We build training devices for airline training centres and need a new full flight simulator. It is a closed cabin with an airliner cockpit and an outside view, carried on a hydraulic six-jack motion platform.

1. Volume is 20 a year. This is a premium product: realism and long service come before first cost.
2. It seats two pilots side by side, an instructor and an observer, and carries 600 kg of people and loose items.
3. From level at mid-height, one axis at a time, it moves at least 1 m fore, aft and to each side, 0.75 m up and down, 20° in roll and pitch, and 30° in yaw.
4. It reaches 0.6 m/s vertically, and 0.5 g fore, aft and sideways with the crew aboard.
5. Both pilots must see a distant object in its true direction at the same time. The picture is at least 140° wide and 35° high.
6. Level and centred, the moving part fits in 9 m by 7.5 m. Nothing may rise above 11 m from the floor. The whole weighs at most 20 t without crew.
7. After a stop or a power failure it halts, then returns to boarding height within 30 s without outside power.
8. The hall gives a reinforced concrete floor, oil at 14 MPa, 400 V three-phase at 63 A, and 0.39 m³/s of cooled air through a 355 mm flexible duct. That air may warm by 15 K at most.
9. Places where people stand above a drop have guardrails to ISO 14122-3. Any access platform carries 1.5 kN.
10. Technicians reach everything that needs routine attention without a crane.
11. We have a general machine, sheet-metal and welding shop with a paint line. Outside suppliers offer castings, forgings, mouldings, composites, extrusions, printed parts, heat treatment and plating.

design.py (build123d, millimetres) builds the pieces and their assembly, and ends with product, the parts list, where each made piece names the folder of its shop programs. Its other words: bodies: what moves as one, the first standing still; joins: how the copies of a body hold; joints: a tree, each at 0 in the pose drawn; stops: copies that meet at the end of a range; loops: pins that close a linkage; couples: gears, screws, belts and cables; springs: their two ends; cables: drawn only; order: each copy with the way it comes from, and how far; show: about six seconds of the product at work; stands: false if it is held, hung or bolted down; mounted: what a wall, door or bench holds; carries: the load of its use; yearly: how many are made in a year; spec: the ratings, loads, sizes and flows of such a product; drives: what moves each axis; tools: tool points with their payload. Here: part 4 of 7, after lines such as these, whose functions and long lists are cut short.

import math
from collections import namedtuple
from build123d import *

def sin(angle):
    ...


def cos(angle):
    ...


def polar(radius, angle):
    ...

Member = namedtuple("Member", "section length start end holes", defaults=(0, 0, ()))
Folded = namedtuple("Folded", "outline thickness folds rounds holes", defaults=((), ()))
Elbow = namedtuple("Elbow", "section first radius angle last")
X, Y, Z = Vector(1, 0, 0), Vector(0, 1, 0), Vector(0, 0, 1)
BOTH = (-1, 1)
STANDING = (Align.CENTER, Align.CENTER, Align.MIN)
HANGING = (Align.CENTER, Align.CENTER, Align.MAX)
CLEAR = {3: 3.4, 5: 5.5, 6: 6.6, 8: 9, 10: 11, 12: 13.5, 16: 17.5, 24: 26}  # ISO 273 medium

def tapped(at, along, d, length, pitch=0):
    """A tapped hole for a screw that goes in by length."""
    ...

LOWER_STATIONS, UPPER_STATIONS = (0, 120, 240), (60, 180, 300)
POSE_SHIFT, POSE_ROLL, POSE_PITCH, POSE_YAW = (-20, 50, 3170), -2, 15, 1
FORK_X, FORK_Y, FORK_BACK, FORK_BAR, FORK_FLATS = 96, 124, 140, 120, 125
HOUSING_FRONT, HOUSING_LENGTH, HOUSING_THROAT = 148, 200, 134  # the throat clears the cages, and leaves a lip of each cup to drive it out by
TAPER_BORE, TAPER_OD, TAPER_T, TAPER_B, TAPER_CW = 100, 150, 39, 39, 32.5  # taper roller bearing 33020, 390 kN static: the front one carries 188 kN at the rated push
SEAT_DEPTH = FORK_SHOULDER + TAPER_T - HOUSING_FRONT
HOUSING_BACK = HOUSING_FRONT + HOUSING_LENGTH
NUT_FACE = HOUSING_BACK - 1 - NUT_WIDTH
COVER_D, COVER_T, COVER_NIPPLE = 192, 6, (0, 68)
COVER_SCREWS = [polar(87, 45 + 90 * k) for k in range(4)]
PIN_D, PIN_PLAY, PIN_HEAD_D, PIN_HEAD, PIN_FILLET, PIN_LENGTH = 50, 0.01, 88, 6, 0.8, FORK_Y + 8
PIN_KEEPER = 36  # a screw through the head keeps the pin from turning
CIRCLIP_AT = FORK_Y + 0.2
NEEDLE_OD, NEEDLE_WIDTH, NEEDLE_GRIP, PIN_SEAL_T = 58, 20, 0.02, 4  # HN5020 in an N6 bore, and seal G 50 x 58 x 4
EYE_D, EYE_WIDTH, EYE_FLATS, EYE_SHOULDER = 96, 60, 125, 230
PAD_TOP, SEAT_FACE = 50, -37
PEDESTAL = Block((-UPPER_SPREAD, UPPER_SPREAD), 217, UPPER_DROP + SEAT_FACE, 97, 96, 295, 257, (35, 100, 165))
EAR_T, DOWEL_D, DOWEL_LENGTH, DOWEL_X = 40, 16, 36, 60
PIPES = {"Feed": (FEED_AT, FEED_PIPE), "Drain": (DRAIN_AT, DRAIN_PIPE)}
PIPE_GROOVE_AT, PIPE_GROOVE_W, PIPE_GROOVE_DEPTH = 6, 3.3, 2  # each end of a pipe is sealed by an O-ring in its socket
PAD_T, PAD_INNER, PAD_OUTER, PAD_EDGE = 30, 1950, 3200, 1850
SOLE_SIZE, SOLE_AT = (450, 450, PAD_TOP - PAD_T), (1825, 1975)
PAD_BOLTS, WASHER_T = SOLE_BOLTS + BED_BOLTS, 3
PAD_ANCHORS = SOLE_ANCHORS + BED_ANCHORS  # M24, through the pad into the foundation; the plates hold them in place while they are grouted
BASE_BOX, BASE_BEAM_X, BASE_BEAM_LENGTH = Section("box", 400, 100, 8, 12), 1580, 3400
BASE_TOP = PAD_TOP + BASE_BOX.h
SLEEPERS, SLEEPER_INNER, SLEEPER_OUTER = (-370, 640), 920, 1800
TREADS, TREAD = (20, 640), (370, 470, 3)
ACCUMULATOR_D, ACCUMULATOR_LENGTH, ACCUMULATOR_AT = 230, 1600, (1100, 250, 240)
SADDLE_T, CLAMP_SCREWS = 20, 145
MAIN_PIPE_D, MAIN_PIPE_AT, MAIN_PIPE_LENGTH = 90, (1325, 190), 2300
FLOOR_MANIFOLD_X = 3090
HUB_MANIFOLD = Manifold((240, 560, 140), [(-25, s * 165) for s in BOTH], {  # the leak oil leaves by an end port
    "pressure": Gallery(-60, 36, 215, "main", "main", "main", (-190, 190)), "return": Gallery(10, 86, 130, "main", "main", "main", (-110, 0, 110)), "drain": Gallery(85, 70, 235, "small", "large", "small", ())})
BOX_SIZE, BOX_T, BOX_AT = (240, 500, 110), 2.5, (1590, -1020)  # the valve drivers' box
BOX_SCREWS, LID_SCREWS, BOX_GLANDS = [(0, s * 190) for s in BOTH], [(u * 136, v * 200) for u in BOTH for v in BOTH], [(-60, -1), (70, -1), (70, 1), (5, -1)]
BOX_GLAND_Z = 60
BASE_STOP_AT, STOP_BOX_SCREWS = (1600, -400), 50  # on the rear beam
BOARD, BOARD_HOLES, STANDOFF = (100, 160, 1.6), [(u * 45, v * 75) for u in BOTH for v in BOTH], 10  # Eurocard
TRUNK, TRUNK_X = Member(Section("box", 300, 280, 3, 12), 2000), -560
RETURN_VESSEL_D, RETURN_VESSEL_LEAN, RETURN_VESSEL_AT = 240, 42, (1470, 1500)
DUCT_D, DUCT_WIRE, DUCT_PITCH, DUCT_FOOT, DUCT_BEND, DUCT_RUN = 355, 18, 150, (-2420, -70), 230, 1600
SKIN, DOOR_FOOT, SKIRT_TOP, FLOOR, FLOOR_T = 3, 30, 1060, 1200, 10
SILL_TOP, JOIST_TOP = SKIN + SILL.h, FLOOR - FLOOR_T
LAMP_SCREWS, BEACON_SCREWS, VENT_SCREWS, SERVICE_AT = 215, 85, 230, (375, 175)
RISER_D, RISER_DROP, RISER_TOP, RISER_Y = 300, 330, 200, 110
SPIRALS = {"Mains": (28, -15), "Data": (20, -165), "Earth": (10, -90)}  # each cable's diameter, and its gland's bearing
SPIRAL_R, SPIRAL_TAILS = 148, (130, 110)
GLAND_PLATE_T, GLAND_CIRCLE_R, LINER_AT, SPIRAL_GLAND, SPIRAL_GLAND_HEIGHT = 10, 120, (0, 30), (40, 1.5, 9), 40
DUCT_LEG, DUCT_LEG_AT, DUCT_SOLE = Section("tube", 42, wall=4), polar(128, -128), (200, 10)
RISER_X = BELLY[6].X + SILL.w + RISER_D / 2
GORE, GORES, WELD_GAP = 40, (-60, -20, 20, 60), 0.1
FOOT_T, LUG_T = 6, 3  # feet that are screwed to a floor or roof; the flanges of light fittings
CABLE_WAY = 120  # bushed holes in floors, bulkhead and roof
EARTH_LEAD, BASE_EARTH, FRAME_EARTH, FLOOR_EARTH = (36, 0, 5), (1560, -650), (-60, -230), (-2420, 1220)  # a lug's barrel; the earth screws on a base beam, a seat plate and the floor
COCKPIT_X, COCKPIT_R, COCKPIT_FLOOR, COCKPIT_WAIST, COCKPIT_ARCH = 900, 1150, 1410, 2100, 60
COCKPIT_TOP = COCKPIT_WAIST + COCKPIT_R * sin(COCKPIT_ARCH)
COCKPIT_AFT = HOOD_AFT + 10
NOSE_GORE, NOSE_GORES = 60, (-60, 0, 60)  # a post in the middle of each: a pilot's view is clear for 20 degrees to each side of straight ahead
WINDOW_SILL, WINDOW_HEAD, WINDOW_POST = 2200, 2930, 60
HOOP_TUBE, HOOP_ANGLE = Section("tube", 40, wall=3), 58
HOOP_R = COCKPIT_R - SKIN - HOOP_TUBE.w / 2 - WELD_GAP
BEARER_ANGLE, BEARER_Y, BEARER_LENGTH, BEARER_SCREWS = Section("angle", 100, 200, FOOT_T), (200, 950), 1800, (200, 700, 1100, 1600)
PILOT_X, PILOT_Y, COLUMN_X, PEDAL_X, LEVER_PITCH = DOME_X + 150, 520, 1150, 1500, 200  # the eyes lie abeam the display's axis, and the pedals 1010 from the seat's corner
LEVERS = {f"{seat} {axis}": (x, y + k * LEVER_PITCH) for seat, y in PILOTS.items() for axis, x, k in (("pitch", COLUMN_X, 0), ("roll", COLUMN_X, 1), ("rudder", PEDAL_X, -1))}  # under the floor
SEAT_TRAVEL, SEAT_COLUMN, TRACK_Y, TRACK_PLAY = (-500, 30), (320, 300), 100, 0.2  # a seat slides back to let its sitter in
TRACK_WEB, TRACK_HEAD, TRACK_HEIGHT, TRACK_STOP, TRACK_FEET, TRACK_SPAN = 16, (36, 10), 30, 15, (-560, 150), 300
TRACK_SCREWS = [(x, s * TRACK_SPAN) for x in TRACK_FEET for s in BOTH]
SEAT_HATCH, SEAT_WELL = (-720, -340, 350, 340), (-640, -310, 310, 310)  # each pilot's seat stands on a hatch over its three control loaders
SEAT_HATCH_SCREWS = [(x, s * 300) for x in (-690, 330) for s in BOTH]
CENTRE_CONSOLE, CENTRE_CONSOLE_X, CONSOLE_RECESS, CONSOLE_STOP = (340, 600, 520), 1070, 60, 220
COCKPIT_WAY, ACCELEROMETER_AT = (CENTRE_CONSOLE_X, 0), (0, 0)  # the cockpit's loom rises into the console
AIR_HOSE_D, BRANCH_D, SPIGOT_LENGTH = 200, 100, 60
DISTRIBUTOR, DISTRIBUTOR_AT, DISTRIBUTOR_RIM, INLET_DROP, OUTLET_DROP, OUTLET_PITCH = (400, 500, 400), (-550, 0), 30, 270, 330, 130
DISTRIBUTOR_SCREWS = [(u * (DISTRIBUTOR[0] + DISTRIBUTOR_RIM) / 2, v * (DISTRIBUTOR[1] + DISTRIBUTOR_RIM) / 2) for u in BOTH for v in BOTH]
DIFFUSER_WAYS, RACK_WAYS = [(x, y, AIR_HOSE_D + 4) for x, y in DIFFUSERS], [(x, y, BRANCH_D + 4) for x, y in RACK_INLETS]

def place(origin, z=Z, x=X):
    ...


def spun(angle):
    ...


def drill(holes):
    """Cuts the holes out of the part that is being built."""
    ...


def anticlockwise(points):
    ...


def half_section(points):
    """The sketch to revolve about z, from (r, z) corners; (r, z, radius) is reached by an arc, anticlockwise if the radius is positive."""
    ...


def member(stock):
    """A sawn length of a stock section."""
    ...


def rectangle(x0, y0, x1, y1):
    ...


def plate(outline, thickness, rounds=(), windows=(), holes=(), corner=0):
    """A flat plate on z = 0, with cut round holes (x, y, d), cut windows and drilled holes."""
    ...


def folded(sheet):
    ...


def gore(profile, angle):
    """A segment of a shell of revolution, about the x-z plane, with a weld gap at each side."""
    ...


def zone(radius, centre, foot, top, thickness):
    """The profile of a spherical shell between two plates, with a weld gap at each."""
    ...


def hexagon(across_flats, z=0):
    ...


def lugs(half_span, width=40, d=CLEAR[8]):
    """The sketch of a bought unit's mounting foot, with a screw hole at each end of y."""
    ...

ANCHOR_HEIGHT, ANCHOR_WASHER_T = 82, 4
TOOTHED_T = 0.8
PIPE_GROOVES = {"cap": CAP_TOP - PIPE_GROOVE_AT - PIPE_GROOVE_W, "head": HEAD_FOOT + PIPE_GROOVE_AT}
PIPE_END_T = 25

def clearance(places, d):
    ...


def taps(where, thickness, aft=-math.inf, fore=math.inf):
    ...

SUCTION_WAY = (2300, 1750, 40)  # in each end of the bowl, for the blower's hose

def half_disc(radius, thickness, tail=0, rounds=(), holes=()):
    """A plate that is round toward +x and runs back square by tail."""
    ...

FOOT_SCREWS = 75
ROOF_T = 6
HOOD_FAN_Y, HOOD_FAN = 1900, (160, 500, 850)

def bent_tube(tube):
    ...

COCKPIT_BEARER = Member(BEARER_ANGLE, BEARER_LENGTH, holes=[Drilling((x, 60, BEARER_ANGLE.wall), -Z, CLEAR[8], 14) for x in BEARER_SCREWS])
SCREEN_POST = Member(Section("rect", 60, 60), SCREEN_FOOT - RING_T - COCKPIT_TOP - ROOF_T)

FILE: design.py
COCKPIT_HOOP = Elbow(HOOP_TUBE, COCKPIT_WAIST - COCKPIT_FLOOR + FLOOR_T, HOOP_R, HOOP_ANGLE, 0)
COCKPIT_LENGTH, COCKPIT_WALL = COCKPIT_X - COCKPIT_AFT, COCKPIT_WAIST - COCKPIT_FLOOR
HOOPS = [(x, 90 * s) for s in BOTH for x in (40 - COCKPIT_LENGTH, -COCKPIT_LENGTH / 2, -30)] + [(0, angle) for angle in NOSE_GORES]  # along the cockpit, and their bearing: one behind each window post
COCKPIT_SIDE = Folded(rectangle(0, 0, COCKPIT_WALL, COCKPIT_LENGTH), SKIN, [((COCKPIT_WALL, 0), (COCKPIT_WALL, COCKPIT_LENGTH), [(COCKPIT_ARCH, COCKPIT_R - SKIN, 0)])])
SIDE_WINDOW = 400  # from each end, so that one piece serves both sides: a pilot sees out to the display's end
SIDE_WINDOWS = [(end - SIDE_WINDOW, end + SIDE_WINDOW) for end in (0, COCKPIT_LENGTH)]
WINDOW_ARC = [math.degrees(math.asin((z - COCKPIT_WAIST) / COCKPIT_R)) for z in (WINDOW_SILL, WINDOW_HEAD)]


def make_cockpit_bearer():
    return member(COCKPIT_BEARER)


def make_screen_post():
    return member(SCREEN_POST)


def cockpit_taps(where, thickness):
    return [hole._replace(at=Vector(hole.at) - X * COCKPIT_X) for hole in taps(where, thickness)]


BEARER_PLACES = [spot for y in BEARER_Y for spot in (Pos(COCKPIT_AFT, -y, FLOOR), Pos(COCKPIT_AFT + BEARER_LENGTH, y, FLOOR) * Rot(0, 0, 180))]
BEARER_FEET = [spot * Pos(*hole.at[:2]) for spot in BEARER_PLACES for hole in COCKPIT_BEARER.holes]


def make_cockpit_floor():  # with a hole for the driver over each screw under it
    ways = [*[(x, y, 70) for x, y in LEVERS.values()], (*COCKPIT_WAY, CABLE_WAY), *DIFFUSER_WAYS, *[(foot.position.X, foot.position.Y, 20) for foot in BEARER_FEET],
            *[(ACCELEROMETER_AT[0], ACCELEROMETER_AT[1] + s * SPANS["Accelerometer"], 20) for s in BOTH]]
    sockets = [(x + HOOP_R * cos(angle), HOOP_R * sin(angle), HOOP_TUBE.w + WELD_GAP) for x, angle in HOOPS]
    with BuildPart() as floor:
        add(half_disc(COCKPIT_R + 20, FLOOR_T, COCKPIT_LENGTH, [(x - COCKPIT_X, y, d) for x, y, d in ways] + sockets, cockpit_taps("cockpit floor", FLOOR_T)))
        with BuildSketch():
            with Locations(*[(PILOT_X - COCKPIT_X, s * PILOT_Y) for s in BOTH]):
                Polygon(*rectangle(*SEAT_WELL), align=None)
        extrude(amount=FLOOR_T, mode=Mode.SUBTRACT)
    return floor.part


def seat_holes():
    return [tapped((x, y, FLOOR_T), -Z, 8, FLOOR_T) for x, y in TRACK_SCREWS]


def make_seat_hatch():
    return plate(rectangle(*SEAT_HATCH), FLOOR_T, clearance(SEAT_HATCH_SCREWS, 8), holes=seat_holes(), corner=10)


def make_cockpit_roof():
    return half_disc(COCKPIT_R * cos(COCKPIT_ARCH) + 25, ROOF_T, COCKPIT_LENGTH, holes=cockpit_taps("cockpit roof", ROOF_T))


def make_cockpit_hoop():
    return bent_tube(COCKPIT_HOOP)


def make_cockpit_side():
    with BuildPart() as side:
        add(folded(COCKPIT_SIDE))
        for near, far in SIDE_WINDOWS:
            with BuildSketch(Plane.XZ.offset(-far)), Locations((COCKPIT_WALL, COCKPIT_R)):
                Polygon((0, 0), *[polar(2 * COCKPIT_R, angle - 90) for angle in WINDOW_ARC], align=None)
            extrude(amount=far - near, mode=Mode.SUBTRACT)
    return side.part


def make_cockpit_gore():
    arch = zone(COCKPIT_R, COCKPIT_WAIST, COCKPIT_WAIST - WELD_GAP, COCKPIT_TOP, SKIN)
    with BuildPart() as panel:
        add(gore([(COCKPIT_R, COCKPIT_FLOOR + WELD_GAP), *arch, (COCKPIT_R - SKIN, COCKPIT_FLOOR + WELD_GAP)], NOSE_GORE))
        with BuildSketch(Plane.YZ):
            for s in BOTH:  # half a window to each side of its post
                Polygon(*anticlockwise(rectangle(s * WINDOW_POST / 2, WINDOW_SILL, s * COCKPIT_R, WINDOW_HEAD)), align=None)
        extrude(amount=COCKPIT_R + 10, mode=Mode.SUBTRACT)
    return panel.part


# Half the span between the two screws of each unit; a unit faces +x
SPANS = {"Instrument panel": 880, "Centre console": 330, "Cabin lamp": 190, "Air spigot": 72, "Overhead panel": 330, "Column foot": 260, "Pedal foot": 260, "Control loader": 85, "Interface rack": 300,
         "Instructor console": 480, "Power cabinet": 330, "Projector": 245, "Loudspeaker": 190, "Accelerometer": 60, "Smoke detector": 75, "Stop button": 60,
         "Hood fan": 275, "Foot plate": FOOT_SCREWS, "Air diffuser": 125, "Suction blower": 140, "Tilt switch": 60, "Stop box": STOP_BOX_SCREWS}
# Each control turns on an axle in its foot. Its lever reaches down through the floor, and its forked end drops over the pin of its loader's ram.
AXLE_D, AXLE_Z, HUB_D, CONTROL_PLAY, LEVER = 20, 40, 50, 0.1, (36, 20)
LOADER_REACH, LOADER_AXIS, LOADER_STROKE, RAM_D, RAM_PIN = 650, 75, 35, 20, 12  # the stroke is to each side of neutral
LEVER_END = FLOOR + LOADER_AXIS - COCKPIT_FLOOR
WHEEL_Z, WHEEL_RATIO, COLUMN_D, PEDAL_Y = 800, 5, 64, 110
COLUMN_HUBS, PEDAL_HUBS = ((-40, 40), (LEVER_PITCH - 25, LEVER_PITCH + 25)), ((-LEVER_PITCH - 25, -60), (60, 160))


def side_view(points, half_width, y=0):
    """Adds a body of that outline in x and z to the part that is being built."""
    with BuildSketch(Plane.XZ.offset(-y)) as outline:
        Polygon(*anticlockwise(points), align=None)
    extrude(outline.sketch, amount=half_width, both=True)

def track_section(play):
    """The sketch of a seat's two T-rails, or of their slots."""
    with BuildSketch(Plane.YZ) as section:
        with Locations(*[(s * TRACK_Y, TRACK_HEIGHT) for s in BOTH]):
            Rectangle(TRACK_WEB + play, TRACK_HEIGHT, align=(Align.CENTER, Align.MAX))
            Rectangle(TRACK_HEAD[0] + play, TRACK_HEAD[1] + play, align=(Align.CENTER, Align.MAX))
    return section.sketch


def make_crew_seat():
    with BuildPart() as seat:
        side_view([(-250, 330), (270, 350), (270, 470), (-150, 450), (-260, 1080), (-370, 1060)], 235)
        fillet(seat.edges().filter_by(Axis.Y), 30)
        side_view([(-330, 1040), (-270, 1040), (-270, 1260), (-370, 1260)], 130)  # headrest
        for s in BOTH:
            side_view([(-260, 620), (130, 630), (130, 680), (-260, 680)], 28, s * 250)  # armrests
        with Locations((0, 0, FOOT_T + 2)):
            Box(*SEAT_COLUMN, 350, align=STANDING)
        extrude(track_section(TRACK_PLAY), amount=SEAT_COLUMN[0], both=True, mode=Mode.SUBTRACT)
    return seat.part


def make_seat_track():  # its lock and the lock's holes are left out
    aft, fore = (end + s * SEAT_COLUMN[0] / 2 for s, end in zip(BOTH, SEAT_TRAVEL))
    with BuildPart() as track:
        extrude(track_section(0).moved(Pos(aft, 0)), amount=fore - aft, dir=X)
        with Locations(*[(x, s * TRACK_Y) for x in (aft - TRACK_STOP / 2, fore + TRACK_STOP / 2) for s in BOTH]):
            Box(TRACK_STOP, TRACK_HEAD[0] + 20, TRACK_HEIGHT + 10, align=STANDING)
        for x in TRACK_FEET:
            extrude(lugs(TRACK_SPAN, 80).moved(Pos(x, 0)), amount=FOOT_T)
    return track.part


def make_instrument_panel():  # its legs stand outside the pedals
    half, leg = SPANS["Instrument panel"] - 40, 20
    with BuildPart() as panel:
        extrude(lugs(SPANS["Instrument panel"], 320), amount=FOOT_T)
        for s in BOTH:
            side_view([(-150, 0), (155, 0), (155, 500), (40, 500)], leg, s * (half - leg))
        side_view([(-20, 480), (230, 480), (230, 900), (-90, 940), (-90, 880), (-20, 870)], half)
        Box(400, 2 * (half - 2 * leg), 2 * FOOT_T, mode=Mode.SUBTRACT)  # room for pedals and console
        with Locations(Plane.YZ.shift_origin((0, 0, 700)).offset(-20)):
            with GridLocations(260, 1, 6, 1):
                Box(200, 200, 16, mode=Mode.SUBTRACT)  # flight displays
    return panel.part


CONSOLE_HOLES = [tapped((s * STOP_BOX_SCREWS, CONSOLE_STOP, CENTRE_CONSOLE[2]), -Z, 6, 6) for s in BOTH]  # for the pilots' stop button


def make_centre_console():  # long along y, with the thrust levers
    with BuildPart() as console:
        Box(*CENTRE_CONSOLE, align=STANDING)
        extrude(lugs(SPANS["Centre console"], 200), amount=FOOT_T)
        Cylinder(CABLE_WAY / 2 + 20, CONSOLE_RECESS, align=STANDING, mode=Mode.SUBTRACT)  # the loom's socket
        with Locations((0, -150, CENTRE_CONSOLE[2])):
            with GridLocations(60, 1, 4, 1):
                Box(12, 25, 150, align=STANDING)
                with Locations((0, 0, 150)):
                    Cylinder(18, 50, rotation=(0, 90, 0))
        drill(CONSOLE_HOLES)
    return console.part


def make_overhead_panel():
    with BuildPart() as panel:
        side_view([(-350, 0), (350, 0), (350, 150), (-350, 60)], 300)
        extrude(lugs(SPANS["Overhead panel"], 200, CLEAR[6]), amount=FOOT_T)
    return panel.part


def on_axle(d, span, mode=Mode.ADD):
    """Adds or cuts a cylinder about the controls' axle, from one y to another."""
    with BuildSketch(Plane.XZ.offset(-span[1])) as disc:
        with Locations((0, AXLE_Z)):
            Circle(d / 2)
    extrude(disc.sketch, amount=span[1] - span[0], mode=mode)


def control_foot(span, hubs, levers):
    cheek = 14
    with BuildPart() as foot:
        extrude(lugs(span, 136), amount=FOOT_T)
        with Locations(*[(0, y) for y in levers]):
            Box(2 * LEVER[0], 2 * LEVER[1], FOOT_T, align=STANDING, mode=Mode.SUBTRACT)
        for right, left in hubs:
            with Locations((0, right - cheek / 2 - CONTROL_PLAY), (0, left + cheek / 2 + CONTROL_PLAY)):
                Box(HUB_D, cheek, AXLE_Z + AXLE_D, align=STANDING)
            on_axle(AXLE_D, (right - cheek / 2, left + cheek / 2))
    return foot.part


def control_hub(span, lever=None):
    """Adds a bored hub to the part that is being built, with a forked lever at that y."""
    on_axle(HUB_D, span)
    if lever is not None:
        half, slot, tip, throat = LEVER[0] / 2, (RAM_PIN + CONTROL_PLAY) / 2, LEVER_END - 16, LEVER_END + RAM_PIN
        side_view([(-half, AXLE_Z), (-half, tip), (-slot, tip), (-slot, throat), (slot, throat), (slot, tip), (half, tip), (half, AXLE_Z)], LEVER[1] / 2, lever)
    on_axle(AXLE_D + CONTROL_PLAY, span, Mode.SUBTRACT)


def make_column_foot():
    return control_foot(SPANS["Column foot"], COLUMN_HUBS, (0, LEVER_PITCH))


def make_pedal_foot():
    return control_foot(SPANS["Pedal foot"], PEDAL_HUBS, (-LEVER_PITCH,))


WHEEL_AXIS = Plane.YZ.shift_origin((0, 0, WHEEL_Z))


def make_control_column():
    with BuildPart() as column:
        with Locations((0, 0, AXLE_Z)):
            Cylinder(COLUMN_D / 2 - 2, WHEEL_Z - AXLE_Z, align=STANDING)
        with Locations(WHEEL_AXIS):
            Box(COLUMN_D, COLUMN_D, COLUMN_D)
            Cylinder((AXLE_D + CONTROL_PLAY) / 2, COLUMN_D, mode=Mode.SUBTRACT)
        control_hub(COLUMN_HUBS[0], 0)
    return column.part


def make_control_wheel():  # with its shaft and cable drum
    face = COLUMN_D / 2 + CONTROL_PLAY
    with BuildPart() as wheel:
        with BuildSketch(WHEEL_AXIS.offset(-face)):
            with Locations((0, 40)):
                RectangleRounded(340, 140, 50)
            with Locations((0, 120)):
                RectangleRounded(270, 200, 30, mode=Mode.SUBTRACT)
        extrude(amount=-35)
        with Locations(WHEEL_AXIS):
            Cylinder(AXLE_D / 2, 2 * face)
        with Locations(WHEEL_AXIS.offset(face)):
            Cylinder(15, 12, align=STANDING)
    return wheel.part


def make_roll_lever():  # the wheel's cable pulls on its upright arm
    with BuildPart() as lever:
        side_view(rectangle(-10, AXLE_Z, 10, AXLE_Z + 15 * WHEEL_RATIO + 10), LEVER[1] / 2, LEVER_PITCH)
        control_hub(COLUMN_HUBS[1], LEVER_PITCH)
    return lever.part


def pedal(y, span, lever=None):
    with BuildPart() as piece:
        side_view([(-20, AXLE_Z), (20, AXLE_Z), (80, 290), (55, 300)], 45, y)
        control_hub(span, lever)
    return piece.part


def make_right_pedal():
    return pedal(-PEDAL_Y, PEDAL_HUBS[0], -LEVER_PITCH)


def make_left_pedal():
    return pedal(PEDAL_Y, PEDAL_HUBS[1])


RAM_AXIS, RAM_TAIL = Plane.YZ.shift_origin((0, 0, LOADER_AXIS)), 250


def make_control_loader():  # its screws lie beside the motor, under the seat's hatch
    with BuildPart() as loader:
        extrude(lugs(SPANS["Control loader"], 240), amount=FOOT_T)
        with Locations((200, 0)):
            Box(300, 130, 150, align=STANDING)
        with Locations(RAM_AXIS):
            Cylinder(55, 180)  # motor
            Cylinder(28, 420, align=STANDING)  # load cell
        with Locations(RAM_AXIS.offset(RAM_TAIL - LOADER_STROKE)):
            Cylinder((RAM_D + CONTROL_PLAY) / 2, LOADER_REACH, align=STANDING, mode=Mode.SUBTRACT)
            Box(30 + CONTROL_PLAY, 30 + CONTROL_PLAY, 30 + 2 * LOADER_STROKE, align=STANDING, mode=Mode.SUBTRACT)
    return loader.part


def make_loader_ram():  # with its nut, clevis and pin
    with BuildPart() as ram:
        with Locations(RAM_AXIS.offset(RAM_TAIL)):
            Box(30, 30, 30, align=STANDING)
            Cylinder(RAM_D / 2, LOADER_REACH - RAM_TAIL - 40, align=STANDING)
        with Locations((LOADER_REACH - 15, 0, LOADER_AXIS)):
            Box(60, 44, 26)
        with Locations((LOADER_REACH, 0, LOADER_AXIS)):
            Box(56, LEVER[1] + 0.4, 26, mode=Mode.SUBTRACT)
            Cylinder(RAM_PIN / 2, 44, rotation=(90, 0, 0))
    return ram.part


RACK = (600, 553, 900)  # 19 inch, 18 U


def make_interface_rack():
    with BuildPart() as rack:
        Box(*RACK, align=STANDING)
        extrude(lugs(SPANS["Interface rack"], 400), amount=FOOT_T)
        Box(RACK[0] - 60, RACK[1] - 40, 30, align=STANDING, mode=Mode.SUBTRACT)  # the plinth is open below, for the air
        with Locations((-RACK[0] / 2, 0, RACK[2] - 100)), GridLocations(1, 50, 1, 10):
            Box(20, 30, 120, mode=Mode.SUBTRACT)  # it leaves at the back; its way between the cards is left out
        with Locations(Plane.YZ.shift_origin((0, 0, RACK[2] / 2)).offset(RACK[0] / 2)):
            with GridLocations(1, 275, 1, 3):
                Box(482.6, 262, 40, mode=Mode.SUBTRACT)  # 6 U card frames
    return rack.part


def make_instructor_console():
    with BuildPart() as console:
        side_view([(-250, 0), (50, 0), (50, 660), (350, 700), (350, 750), (0, 780), (0, 1400), (-250, 1400)], 450)
        extrude(lugs(SPANS["Instructor console"], 500), amount=FOOT_T)
        with Locations(*[(0, s * 220, 1100) for s in BOTH]):
            Box(20, 400, 480, mode=Mode.SUBTRACT)  # touchscreens
    return console.part


POWER_CABINET = (400, 600, 1100)


def make_power_cabinet():
    with BuildPart() as cabinet:
        Box(*POWER_CABINET, align=STANDING)
        extrude(lugs(SPANS["Power cabinet"], 300), amount=FOOT_T)
        with Locations((POWER_CABINET[0] / 2, 0, 750)):
            Box(20, 480, 400, mode=Mode.SUBTRACT)  # breakers
    return cabinet.part


PROJECTOR = (500, 440, 260)


def make_projector():
    with BuildPart() as projector:
        Box(*PROJECTOR, align=STANDING)
        fillet(projector.edges().filter_by(Axis.Z), 30)
        extrude(lugs(SPANS["Projector"], 300, CLEAR[6]), amount=FOOT_T)
        with Locations(Plane.YZ.shift_origin((0, 0, 160))):
            Cylinder(70, PROJECTOR[0] / 2 + 130, align=STANDING)  # lens
    return projector.part


def make_loudspeaker():
    with BuildPart() as speaker:
        Box(300, 330, 480, align=STANDING)
        extrude(lugs(SPANS["Loudspeaker"], 200), amount=FOOT_T)
        with Locations(Plane.YZ.shift_origin((0, 0, 200)).offset(150)):
            Cone(40, 130, 60, align=HANGING, mode=Mode.SUBTRACT)
    return speaker.part


def make_accelerometer():
    with BuildPart() as unit:
        Box(80, 80, 60, align=STANDING)
        extrude(lugs(SPANS["Accelerometer"], 60), amount=FOOT_T)
    return unit.part


def make_smoke_detector():
    with BuildPart() as detector:
        Cone(55, 40, 50, align=STANDING)
        extrude(lugs(SPANS["Smoke detector"], 30, CLEAR[6]), amount=FOOT_T)
    return detector.part


def make_stop_button():  # on its column, at the instructor's hand
    with BuildPart() as stop:
        extrude(lugs(SPANS["Stop button"], 100), amount=FOOT_T)
        Cylinder(20, 800, align=STANDING)
        with Locations((0, 0, 700)):
            Box(72, 72, 65, align=STANDING)
        with Locations((0, 0, 785)):
            Cone(30, 22, 18, align=STANDING)
    return stop.part


STOP_BOX = (72, 72, 65)


def make_stop_box():  # on the pilots' console; and for fitters, who lock it down, on the base and on the roof
    with BuildPart() as stop:
        extrude(lugs(SPANS["Stop box"], 50, CLEAR[6]), amount=FOOT_T)
        Box(*STOP_BOX, align=STANDING)
        Cylinder(14, 85, align=STANDING)
        with Locations((0, 0, 85)):
            Cone(30, 22, 18, align=STANDING)
    return stop.part


def make_tilt_switch():
    with BuildPart() as switch:
        Box(70, 90, 40, align=STANDING)
        extrude(lugs(SPANS["Tilt switch"], 60), amount=FOOT_T)
    return switch.part


DIFFUSER_DROP = COCKPIT_FLOOR - JOIST_TOP + SPIGOT_LENGTH


def make_air_diffuser():  # the air hose is clamped on its spigot, under the deck's floor
    with BuildPart() as diffuser:
        Cylinder(SPANS["Air diffuser"] + 15, FOOT_T, align=STANDING)
        with Locations(*[(0, s * SPANS["Air diffuser"]) for s in BOTH]):
            Hole(CLEAR[8] / 2)
        with BuildSketch():
            with GridLocations(24, 1, 8, 1):
                Rectangle(18, AIR_HOSE_D)
            Circle(AIR_HOSE_D / 2 - 4, mode=Mode.INTERSECT)
        extrude(amount=FOOT_T, mode=Mode.SUBTRACT)
        outside = [(AIR_HOSE_D / 2, 0), (AIR_HOSE_D / 2, -40), (BRANCH_D / 2, SPIGOT_LENGTH - DIFFUSER_DROP), (BRANCH_D / 2, -DIFFUSER_DROP)]
        revolve(half_section([*outside, *[(r - 2, z) for r, z in outside[::-1]]]), Axis.Z)
    return diffuser.part


def make_air_spigot():  # in the floor under each rack
    with BuildPart() as spigot:
        extrude(lugs(SPANS["Air spigot"], BRANCH_D + 30), amount=FOOT_T)
        Cylinder(BRANCH_D / 2, FLOOR_T + SPIGOT_LENGTH, align=HANGING)
        Hole(BRANCH_D / 2 - 2)
    return spigot.part


# The distributor hangs from z = 0. Its mouths: the inlet, then the outlets in the order of the racks and the diffusers
AIR_INLET = place((-DISTRIBUTOR[0] / 2, 0, -INLET_DROP), -X, Z)
AIR_OUTLETS = [*[place((k * OUTLET_PITCH, s * DISTRIBUTOR[1] / 2, -OUTLET_DROP), s * Y) for s in BOTH for k in (1, 0, -1)],
               *[place((DISTRIBUTOR[0] / 2, y, -OUTLET_DROP), X, Z) for y in (0, -OUTLET_PITCH)]]


def make_air_distributor():  # without the damper in each outlet
    depth, width, height = DISTRIBUTOR
    with BuildPart() as box:
        Box(depth + 2 * DISTRIBUTOR_RIM, width + 2 * DISTRIBUTOR_RIM, FOOT_T, align=HANGING)
        with Locations(*DISTRIBUTOR_SCREWS):
            Hole(CLEAR[8] / 2)
        Box(*DISTRIBUTOR, align=HANGING)
        Box(depth - 4, width - 4, height - 2, align=HANGING, mode=Mode.SUBTRACT)  # the floor closes its top
        for d, mouths in ((AIR_HOSE_D, [AIR_INLET]), (BRANCH_D, AIR_OUTLETS)):
            with Locations(*mouths):
                Cylinder(d / 2, SPIGOT_LENGTH, align=STANDING)
                Cylinder(d / 2 - 2, 2 * SPIGOT_LENGTH, mode=Mode.SUBTRACT)
    return box.part


CABIN_LAMP = (110, 350, 70)


def make_cabin_lamp():
    with BuildPart() as lamp:
        Box(*CABIN_LAMP, align=STANDING)
        fillet(lamp.edges().group_by(Axis.Z)[-1], 20)
        extrude(lugs(SPANS["Cabin lamp"], 40, CLEAR[6]), amount=FOOT_T)
    return lamp.part


BLOWER_HEIGHT = 260


def make_suction_blower():
    with BuildPart() as blower:
        extrude(lugs(SPANS["Suction blower"], 160), amount=FOOT_T)
        Cylinder(110, BLOWER_HEIGHT - 50, align=STANDING)
        Cylinder(SUCTION_WAY[2] / 2, BLOWER_HEIGHT, align=STANDING)
    return blower.part


def make_hood_fan():  # drawn without its filter mat and guards
    with BuildPart() as fan:
        Box(*HOOD_FAN, align=STANDING)
        extrude(lugs(SPANS["Hood fan"], 100, CLEAR[6]), amount=FOOT_T)
        with Locations((0, 0, HOOD_FAN[2] / 2)):
            Cylinder(190, HOOD_FAN[0], rotation=(0, 90, 0), mode=Mode.SUBTRACT)
            Cylinder(60, HOOD_FAN[0] - 40, rotation=(0, 90, 0))
            for angle in (0, 60, 120):
                Box(8, 390, 60, rotation=(angle, 0, 0))
    return fan.part


def make_belly_lamp():
    with BuildPart() as lamp:
        extrude(lugs(LAMP_SCREWS, 40, CLEAR[6]), amount=LUG_T)
        with GridLocations(1, 205, 1, 2):
            Cone(98, 80, 45, align=STANDING)
    return lamp.part


def make_warning_beacon():
    with BuildPart() as beacon:
        revolve(half_section([(0, 0), (65, 0), (65, 70), (58, 70), (58, 160), (0, 218, 58)]), Axis.Z)
        extrude(lugs(BEACON_SCREWS, 40, CLEAR[6]), amount=LUG_T)
    return beacon.part


def make_belly_vent():
    with BuildPart() as vent:
        extrude(lugs(VENT_SCREWS, 180, CLEAR[6]), amount=LUG_T)
        Box(160, 420, 35, align=STANDING)
        with GridLocations(36, 1, 4, 1):
            Box(20, 380, 35, align=STANDING, mode=Mode.SUBTRACT)
    return vent.part


def make_service_panel():  # two headset sockets and a key switch
    with BuildPart() as panel:
        with BuildSketch():
            RectangleRounded(220, 90, 10)
        extrude(amount=4)
        with Locations((-60, 0), (-10, 0), (55, 0)):
            Cylinder(19, 16, align=STANDING)
        with Locations((-60, 0, 4), (-10, 0, 4)):
            Cylinder(15, 12, align=STANDING, mode=Mode.SUBTRACT)
        Cylinder(5.5, 15, align=HANGING)  # the lead's sleeve
    return panel.part


# ================================================================ Air duct

DECK = Pos(POSE_SHIFT) * Rot(0, 0, POSE_YAW) * Rot(0, -POSE_PITCH, 0) * Rot(POSE_ROLL, 0, 0)


def point(frame, *p):
    return (frame * Pos(*p)).position


def direction(frame, v):
    return point(frame, Vector(v)) - frame.position


DUCT_AXIS = DUCT_D / 2 + DUCT_WIRE
DUCT_BOTTOM, DUCT_TOP = Vector(*DUCT_FOOT, DUCT_AXIS + DUCT_BEND), point(DECK, RISER_X, RISER_Y, -RISER_DROP)
DUCT_LENGTH, DUCT_WALL = (DUCT_TOP - DUCT_BOTTOM).length, 2
DUCT_FRAME = place(DUCT_BOTTOM, DUCT_TOP - DUCT_BOTTOM, Y.cross(DUCT_TOP - DUCT_BOTTOM))
SPIRAL_WAYS = {name: polar(GLAND_CIRCLE_R, bearing) for name, (_, bearing) in SPIRALS.items()}
GLAND_PLATE_HOLES = [tapped((x, y, GLAND_PLATE_T), -Z, SPIRAL_GLAND[0], GLAND_PLATE_T, SPIRAL_GLAND[1]) for x, y in SPIRAL_WAYS.values()]
DUCT_POST = Member(DUCT_LEG, 350)
LINER_FOOT = Vector(*DUCT_FOOT, DUCT_SOLE[1] + DUCT_POST.length + GLAND_PLATE_T) + Vector(LINER_AT)


def make_gland_plate():
    with BuildPart() as disc:
        Cylinder(RISER_D / 2 + 5, GLAND_PLATE_T, align=STANDING)
        with Locations(LINER_AT):
            Hole(AIR_HOSE_D / 2)
        drill(GLAND_PLATE_HOLES)
    return disc.part


def make_spiral_gland():  # without its clamping insert
    d, _, stud = SPIRAL_GLAND
    with BuildPart() as gland:
        with Locations(-Z * stud):
            Cylinder(d / 2, stud + SPIRAL_GLAND_HEIGHT, align=STANDING)
        for z in (0, SPIRAL_GLAND_HEIGHT / 2):
            extrude(hexagon(45, z), amount=10)
        Hole(15)
    return gland.part


def make_duct_post():
    return member(DUCT_POST)


def make_duct_foot():
    half = DUCT_SOLE[0] / 2
    return plate(rectangle(-half, -half, half, half), DUCT_SOLE[1], clearance([(u * (half - 25), v * (half - 25)) for u in BOTH for v in BOTH], 12), corner=15)


def make_air_liner():  # a concertina too
    with BuildPart() as liner:
        with BuildSketch():
            Circle(AIR_HOSE_D / 2 + DUCT_WALL)
            Circle(AIR_HOSE_D / 2, mode=Mode.SUBTRACT)
        extrude(amount=(DUCT_TOP - LINER_FOOT).length, dir=(DUCT_TOP - LINER_FOOT).normalized())
    return liner.part


def make_spiral_cables():  # nine turns of each, side by side, drawn as a plain tube like a spring
    half = SPIRALS["Mains"][0] / 2
    with BuildPart() as coil:
        revolve(half_section(rectangle(SPIRAL_R - half, SPIRAL_TAILS[0], SPIRAL_R + half, DUCT_LENGTH - SPIRAL_TAILS[1])), Axis.Z)
    return coil.part


def make_duct_cuff():  # its band clamps it round the riser, and its bell holds the duct's flared end
    r, bell = RISER_D / 2, 180
    with BuildPart() as cuff:
        revolve(half_section([(r, 140), (r, math.sqrt(bell**2 - r**2)), (*polar(bell, -4), -bell), polar(bell + 4, -4), (*polar(bell + 4, 32), bell + 4), (r + 6, 140)]), Axis.Z)
        with Locations((r + 10, 0, 122)):
            Box(14, 40, 20)  # the band's screw
    return cuff.part


def make_air_duct():  # the concertina that rises to the deck; its folds are drawn smooth
    r, cuff = DUCT_D / 2, RISER_D / 2 + DUCT_WALL
    outside = [(r, 0), (r, DUCT_LENGTH - 90), (cuff, DUCT_LENGTH - 45), (cuff, DUCT_LENGTH - 25), (cuff + 22, DUCT_LENGTH + 45)]
    with BuildPart() as duct:
        revolve(half_section([*outside, *[(x - DUCT_WALL, z) for x, z in outside[::-1]]]), Axis.Z)
    return duct.part


def make_duct_coil():  # the spring wire in its wear strip, which is drawn six-sided
    with BuildPart() as coil:
        with BuildLine():
            wire = Helix(DUCT_PITCH, DUCT_LENGTH - 120, (DUCT_D + DUCT_WIRE) / 2, center=(0, 0, DUCT_WIRE / 2))
        with BuildSketch(Plane(origin=wire @ 0, x_dir=X, z_dir=wire % 0)):
            RegularPolygon(DUCT_WIRE / 2, 6)
        sweep(is_frenet=True)
    return coil.part


def make_floor_duct():  # the elbow and the run along the floor
    with BuildPart() as duct:
        with BuildSketch() as mouth:
            Circle(DUCT_D / 2)
            Circle(DUCT_D / 2 - DUCT_WALL, mode=Mode.SUBTRACT)
        revolve(axis=Axis((0, DUCT_BEND, 0), X), revolution_arc=90)
        extrude(mouth.sketch.rotate(Axis((0, DUCT_BEND, 0), X), 90), amount=DUCT_RUN, dir=Y)
        with Locations(DUCT_LEG_AT):
            Hole(DUCT_LEG.w / 2 + 2)
    return duct.part


def make_floor_duct_wire():  # drawn six-sided too
    elbow, step = math.pi / 2 * DUCT_BEND, DUCT_PITCH / 12
    sections = [Pos(0, DUCT_BEND) * Rot(90 * min(k * step / elbow, 1), 0, 0) * Pos(0, -DUCT_BEND, -max(k * step - elbow, 0)) for k in range(3, int((elbow + DUCT_RUN) / step))]
    with BuildPart() as helix:
        with BuildLine():
            wire = Spline(*[point(section, *polar((DUCT_D + DUCT_WIRE) / 2, -90 - 30 * k)) for k, section in enumerate(sections)])
        with BuildSketch(Plane(origin=wire @ 0, x_dir=(wire % 0).cross(direction(sections[0], Z)), z_dir=wire % 0)):
            RegularPolygon(DUCT_WIRE / 2, 6)
        sweep(is_frenet=True)
    return helix.part


# ================================================================ Where every copy goes, in the order of assembly
# Base, cockpit shell, cabin, bowl and rails are welded and painted aside before anything is fitted to them; here they are built up in place
# Every screw, and the threads of piston, rod and eyes, go in with threadlocker. Each swivel and each pin has a grease nipple.

PLACES, BODIES, JOINS, CABLES, JOINTS, LOOPS, COUPLES, DRIVES = {}, {"base": []}, [], [], [], [], [], []


def join(first, second, how="weld"):
    JOINS.extend([a, b, how] for a in first for b in second)


class Stage:
    """A run of assembly steps on one body: the main line, or a group that is built aside."""

    def __init__(self, body, frame=Location(), steps=None):
        self.body, self.frame, self.steps = body, frame, [] if steps is None else steps

    def at(self, frame=Location(), body=None):
        return Stage(body or self.body, self.frame * frame, self.steps)

    def fit(self, piece, places=Location(), way=None, travel=100, onto=(), how="weld", apart=False, reach=None):
        """Puts copies of a piece in. Each comes from way, or else along its own z, and is joined onto the copies named.
        apart: they go in together; reach: the move out into the open, for a place that is under cover."""
        copies = []
        for spot in [places] if isinstance(places, Location) else places:
            PLACES.setdefault(piece, []).append(self.frame * spot)
            copies.append(f"{piece}-{len(PLACES[piece])}")
            if apart and len(copies) > 1:
                self.steps[-1]["put"].append(copies[-1])
            else:
                out = direction(self.frame * spot, Z) if way is None else direction(self.frame, way)
                self.steps.append({"put": copies[-1:], **self.moves(out, travel, reach)})
        BODIES.setdefault(self.body, []).extend(copies)
        join(copies, onto, how)
        return copies

    def screw(self, piece, points, z=0, travel=40, reach=None):
        return self.fit(piece, [Pos(x, y, z) for x, y in points], travel=travel, apart=True, reach=reach)

    def moves(self, out, travel, reach):
        return {"from": out, "travel": travel} if reach is None else {"path": [out * travel, direction(self.frame, reach)]}

    def bring(self, name, group, way, travel, reach=None):
        self.steps += [{"group": name, "steps": group.steps}, {"put": ["@" + name], **self.moves(direction(self.frame, way), travel, reach)}]

    def panel(self, piece, spot, way, insert, places, travel=100, onto=(), reach=None, linings=()):
        """A panel that has its nuts or bushes pressed in, and its linings welded on, on the bench."""
        if not places:
            return self.fit(piece, spot, way, travel, onto)
        bench = Stage(self.body, self.frame)
        sheet = bench.fit(piece, spot, way, onto=onto)
        bench.fit(insert, places, travel=20, onto=sheet, how="press", apart=True)
        for lining, at in linings:
            bench.fit(lining, at, -way, onto=sheet)
        self.bring(f"{sheet[0].lower()} with inserts", bench, way, travel, reach)
        return sheet

    def earth(self, spot):
        """A lug on a screw of its own. Gives the end of its lead."""
        stud = self.at(spot)
        stud.fit("Earth lug", travel=30)
        stud.screw("Toothed washer", [(0, 0)], LUG_T)
        stud.screw("Fixing screw", [(0, 0)], LUG_T + TOOTHED_T)
        return stud.via(EARTH_LEAD, -X)

    def via(self, p, way=None):
        """A point of a cable."""
        return [self.body, point(self.frame, Vector(p)), *([] if way is None else [direction(self.frame, way)])]


def cable(d, finish, *through):
    CABLES.append({"d": d, "finish": finish, "through": list(through)})


def both_sides(spot, thickness=0):
    """A place, and the place of the same piece turned over on the deck's other side."""
    x, y, z = (Vector(v.X, -v.Y, v.Z) for v in (direction(spot, axis) for axis in (X, Y, Z)))
    return [spot, place(Vector(spot.position.X, -spot.position.Y, spot.position.Z) + z * thickness, -z, x)]


OVER = Rot(180, 0, 0)
BLACK, HOSE_GREEN, EARTH_GREEN = "black rubber", "#1d5a58 rubber", "green plastic"
HOSE_ENDS = {"main": "Main hose end", "large": "Hose end", "small": "Drain hose end"}
line = Stage("base")


# ---- Base: pads, beams and treads
pads = {}
for angle in UPPER_STATIONS:
    line.at(spun(angle)).fit("Sole plate", both_sides(Pos(*SOLE_AT), SOLE_SIZE[2]), Z, apart=True)
for angle in LOWER_STATIONS:
    line.at(spun(angle)).fit("Bed plate")
    line.at(spun(angle)).screw("Anchor rod", PAD_ANCHORS, travel=100)
    pads[angle] = line.at(spun(angle)).fit("Corner pad", Pos(0, 0, PAD_TOP - PAD_T))
    line.at(spun(angle)).screw("Floor washer", PAD_BOLTS, PAD_TOP)
    line.at(spun(angle)).screw("Floor bolt", PAD_BOLTS, PAD_TOP + WASHER_T, 60)
    for piece, z in (("Anchor washer", PAD_TOP), ("Anchor nut", PAD_TOP + ANCHOR_WASHER_T)):
        line.at(spun(angle)).screw(piece, PAD_ANCHORS, z, 80)
for angle in UPPER_STATIONS:
    side = line.at(spun(angle))
    sleepers = side.fit("Sleeper", [Pos(SLEEPER_INNER, y, PAD_TOP / 2) for y in SLEEPERS], apart=True)
    beam = side.fit("Base beam", place((BASE_BEAM_X, -BASE_BEAM_LENGTH / 2, PAD_TOP + BASE_BOX.h / 2), Z, Y), onto=[*sleepers, *pads[angle - 60], *pads[(angle + 60) % 360]])
    saddles = [side.fit("Pipe saddle", place((MAIN_PIPE_AT[0], y, 0), -Y), Z, onto=[sleeper])[0] for y, sleeper in zip(SLEEPERS, sleepers)]
    main = side.fit("Return main", place((MAIN_PIPE_AT[0], -MAIN_PIPE_LENGTH / 2, MAIN_PIPE_AT[1]), Z, Y), Y, MAIN_PIPE_LENGTH, saddles)
    for s in BOTH:
        end = side.at(place((MAIN_PIPE_AT[0], s * MAIN_PIPE_LENGTH / 2, MAIN_PIPE_AT[1]), s * Y, Z))
        end.fit("Pipe end", onto=main)
        end.fit("Dump valve" if (angle, s) == (180, 1) else "Main hose end", Pos(0, 0, PIPE_END_T), travel=30)
    side.fit("Tread", [Pos(BASE_BEAM_X, y, BASE_TOP) for y in TREADS], onto=beam, how="glue", apart=True)

    clamps = []
    for y in SLEEPERS:
        foot = side.at(Pos(ACCUMULATOR_AT[0], y, PAD_TOP) * spun(90))
        clamps += foot.fit("Accumulator clamp")
        foot.screw("Fixing screw", [(0, s * CLAMP_SCREWS) for s in BOTH], FOOT_T, 20)
    side.fit("Accumulator", place(ACCUMULATOR_AT, -Y), travel=ACCUMULATOR_LENGTH, onto=clamps, how="clamp")

    box, tray = side.at(Pos(*BOX_AT, BASE_TOP)), Stage("base", side.frame * Pos(*BOX_AT, BASE_TOP))
    sheet = tray.fit("Driver box")
    tray.fit("Standoff", [Pos(x, y) for x, y in BOARD_HOLES], -Z, 20, sheet, "press", apart=True)
    tray.fit("Clinch nut", [Pos(x, y, BOX_SIZE[2] - BOX_T) * OVER for x, y in LID_SCREWS], -Z, 20, sheet, "press", apart=True)
    box.bring(f"driver box {angle}", tray, Z, 100)
    box.screw("Fixing screw", BOX_SCREWS, BOX_T, 130)
    box.fit("Valve driver board", Pos(0, 0, STANDOFF), travel=130)
    box.screw("Board screw", BOARD_HOLES, STANDOFF + BOARD[2], 130)
    for x, s in BOX_GLANDS:
        entry = box.at(place((x, s * BOX_SIZE[1] / 2, BOX_GLAND_Z), s * Y))
        entry.fit("Cable gland", travel=20)
        entry.fit("Gland nut", Pos(0, 0, -BOX_T) * OVER, travel=12)
    box.fit("Driver box lid", Pos(0, 0, BOX_SIZE[2]))
    box.screw("Panel screw", LID_SCREWS, BOX_SIZE[2] + BOX_T)
return_vessel = line.at(spun(300) * Pos(RETURN_VESSEL_AT[0], RETURN_VESSEL_AT[1] + 130, BASE_TOP) * spun(90))
return_vessel.fit("Return accumulator")
return_vessel.screw("Fixing screw", [(0, s * 60) for s in BOTH], FOOT_T)
line.fit("Cable trunk", place((TRUNK_X, -TRUNK.length / 2, TRUNK.section.h / 2), Z, Y))
line.fit("Hub plate")
base_earth = line.earth(spun(180) * Pos(*BASE_EARTH, BASE_TOP) * spun(180))
base_stop = line.at(spun(180) * Pos(*BASE_STOP_AT, BASE_TOP))
base_stop.fit("Stop box")
base_stop.screw("Panel screw", [(0, s * STOP_BOX_SCREWS) for s in BOTH], FOOT_T)


def floor_manifold(stage, manifold):
    """A manifold with its fittings. At a corner its top ports feed two jacks; in the hub, end ports serve the third corner, the dump valve and the return accumulator."""
    is_hub, (depth, length, height) = manifold is HUB_MANIFOLD, manifold.size
    fitting = {**HOSE_ENDS, "main": "Main hose elbow"} if is_hub else HOSE_ENDS
    stage.fit("Hub manifold" if is_hub else "Floor manifold")
    stage.screw("Hub screw" if is_hub else "Floor manifold screw", manifold.bolts, height, height + 40)
    for name, way in manifold.galleries.items():
        stage.fit("Check valve" if is_hub and name == "pressure" else fitting[way.inlet], [place((-depth / 2, y, way.z), -X, Z) for y in way.inlets], travel=30)
        for s in BOTH:
            stage.fit(HOSE_ENDS[way.end] if is_hub else "Large plug", place((way.x, s * length / 2, way.z), s * Y), travel=30)
    for name, way in manifold.galleries.items():
        stage.fit(fitting[way.top], [Pos(way.x, s * way.y, height) * spun(90 * s * (name == "pressure")) for s in BOTH], travel=30)


def grip_spirals(stage, onto):
    stage.fit("Gland plate", onto=onto)
    stage.screw("Spiral gland", SPIRAL_WAYS.values(), GLAND_PLATE_T)


def corner_manifold(angle):
    return line.at(spun(angle) * Pos(FLOOR_MANIFOLD_X, 0, PAD_TOP))


hub = line.at(Pos(0, 0, PAD_TOP))
floor_manifold(hub, HUB_MANIFOLD)


def swivel(housing, fork):
    """A fork in two preloaded taper roller bearings. Both stages have their origin where the joint's axes cross."""
    block, stage = housing
    front, back = Pos(0, 0, HOUSING_FRONT + SEAT_DEPTH) * OVER, Pos(0, 0, NUT_FACE - TAPER_T)
    stage.fit("Bearing cup", [front, back], travel=70, onto=block, how="press")
    bench = Stage(fork.body, fork.frame)
    shaft = bench.fit("Swivel fork")
    Stage(stage.body, stage.frame, bench.steps).fit("Grease seal", Pos(0, 0, HOUSING_FRONT + 2), Z, HOUSING_LENGTH, block, "press")  # it waits on its land, and is driven home with a split ring
    bench.fit("Bearing cone", front, Z, HOUSING_LENGTH, shaft, "press")
    fork.bring(f"{fork.body} with cone", bench, -Z, HOUSING_LENGTH + 10)
    fork.fit("Bearing cone", back, travel=70, onto=shaft, how="press")
    fork.fit("Lock nut", Pos(0, 0, NUT_FACE), travel=30)
    stage.fit("Bearing cover", Pos(0, 0, HOUSING_BACK), travel=20)
    stage.screw("Fixing screw", COVER_SCREWS, HOUSING_BACK + COVER_T, 25)
    stage.screw("Grease nipple", [COVER_NIPPLE], HOUSING_BACK + COVER_T, 15)


def pin(fork, clear=None):
    """clear: the move out into the open, where the pin's head lies under the jack."""
    fork.fit("Thrust washer", [place((0, s * (EYE_WIDTH / 2 + 0.1), 0), s * Y) for s in BOTH], -Z, 100, apart=True)
    head = fork.at(place((0, FORK_Y / 2, 0), Y))
    reach = None if clear is None else direction(head.frame.inverse(), clear)
    shaft = head.fit("Joint pin", travel=PIN_LENGTH + 3, reach=reach)
    head.fit("Circlip", Pos(0, 0, -CIRCLIP_AT - 0.05) * OVER, travel=15, onto=shaft, how="snap")
    head.screw("Fixing screw", [(0, -PIN_KEEPER)], PIN_HEAD, 25, reach)
    head.screw("Grease nipple", [(0, 0)], PIN_HEAD, 15)


def crossed(centre, swivel_axis, eye_axis, side):
    """The frames of a fork, with its pin's head to that side, and of the eye in it."""
    across = eye_axis.cross(swivel_axis).normalized()
    return place(centre, swivel_axis, across.cross(swivel_axis) * side), place(centre, eye_axis, across.cross(eye_axis))


def bolt_block(stage, block):
    for s in BOTH:
        stage.at(place((0, EAR_T - block.foot, 0), Y)).screw("Block bolt", [(s * block.bolt_x, -z) for z in block.bolt_z], travel=75, reach=Vector(s * 100, -600, 400) if block is PEDESTAL else None)


def dowels(stage, block, onto):
    stage.fit("Dowel", [place((s * DOWEL_X, -block.foot - DOWEL_LENGTH / 2, HOUSING_LENGTH / 2), Y) for s in BOTH], travel=30, onto=onto, how="press", apart=True)


def eye(stage):
    shank = stage.fit("Jack eye", way=-Z, travel=60)
    for piece, depth in (("Needle bearing", PIN_SEAL_T + NEEDLE_WIDTH), ("Pin seal", PIN_SEAL_T)):
        stage.fit(piece, [place((0, s * (EYE_WIDTH / 2 - 2 - depth), 0), s * Y) for s in BOTH], travel=35, onto=shank, how="press")
    return shank


def seal_pipes(stage, end, block, way):
    """The pipes' O-rings, in the cap or the head."""
    for name, (at, _) in PIPES.items():
        stage.fit(f"{name} ring", Pos(*at, PIPE_GROOVES[end] + PIPE_GROOVE_W / 2), way, 40, block, "press")
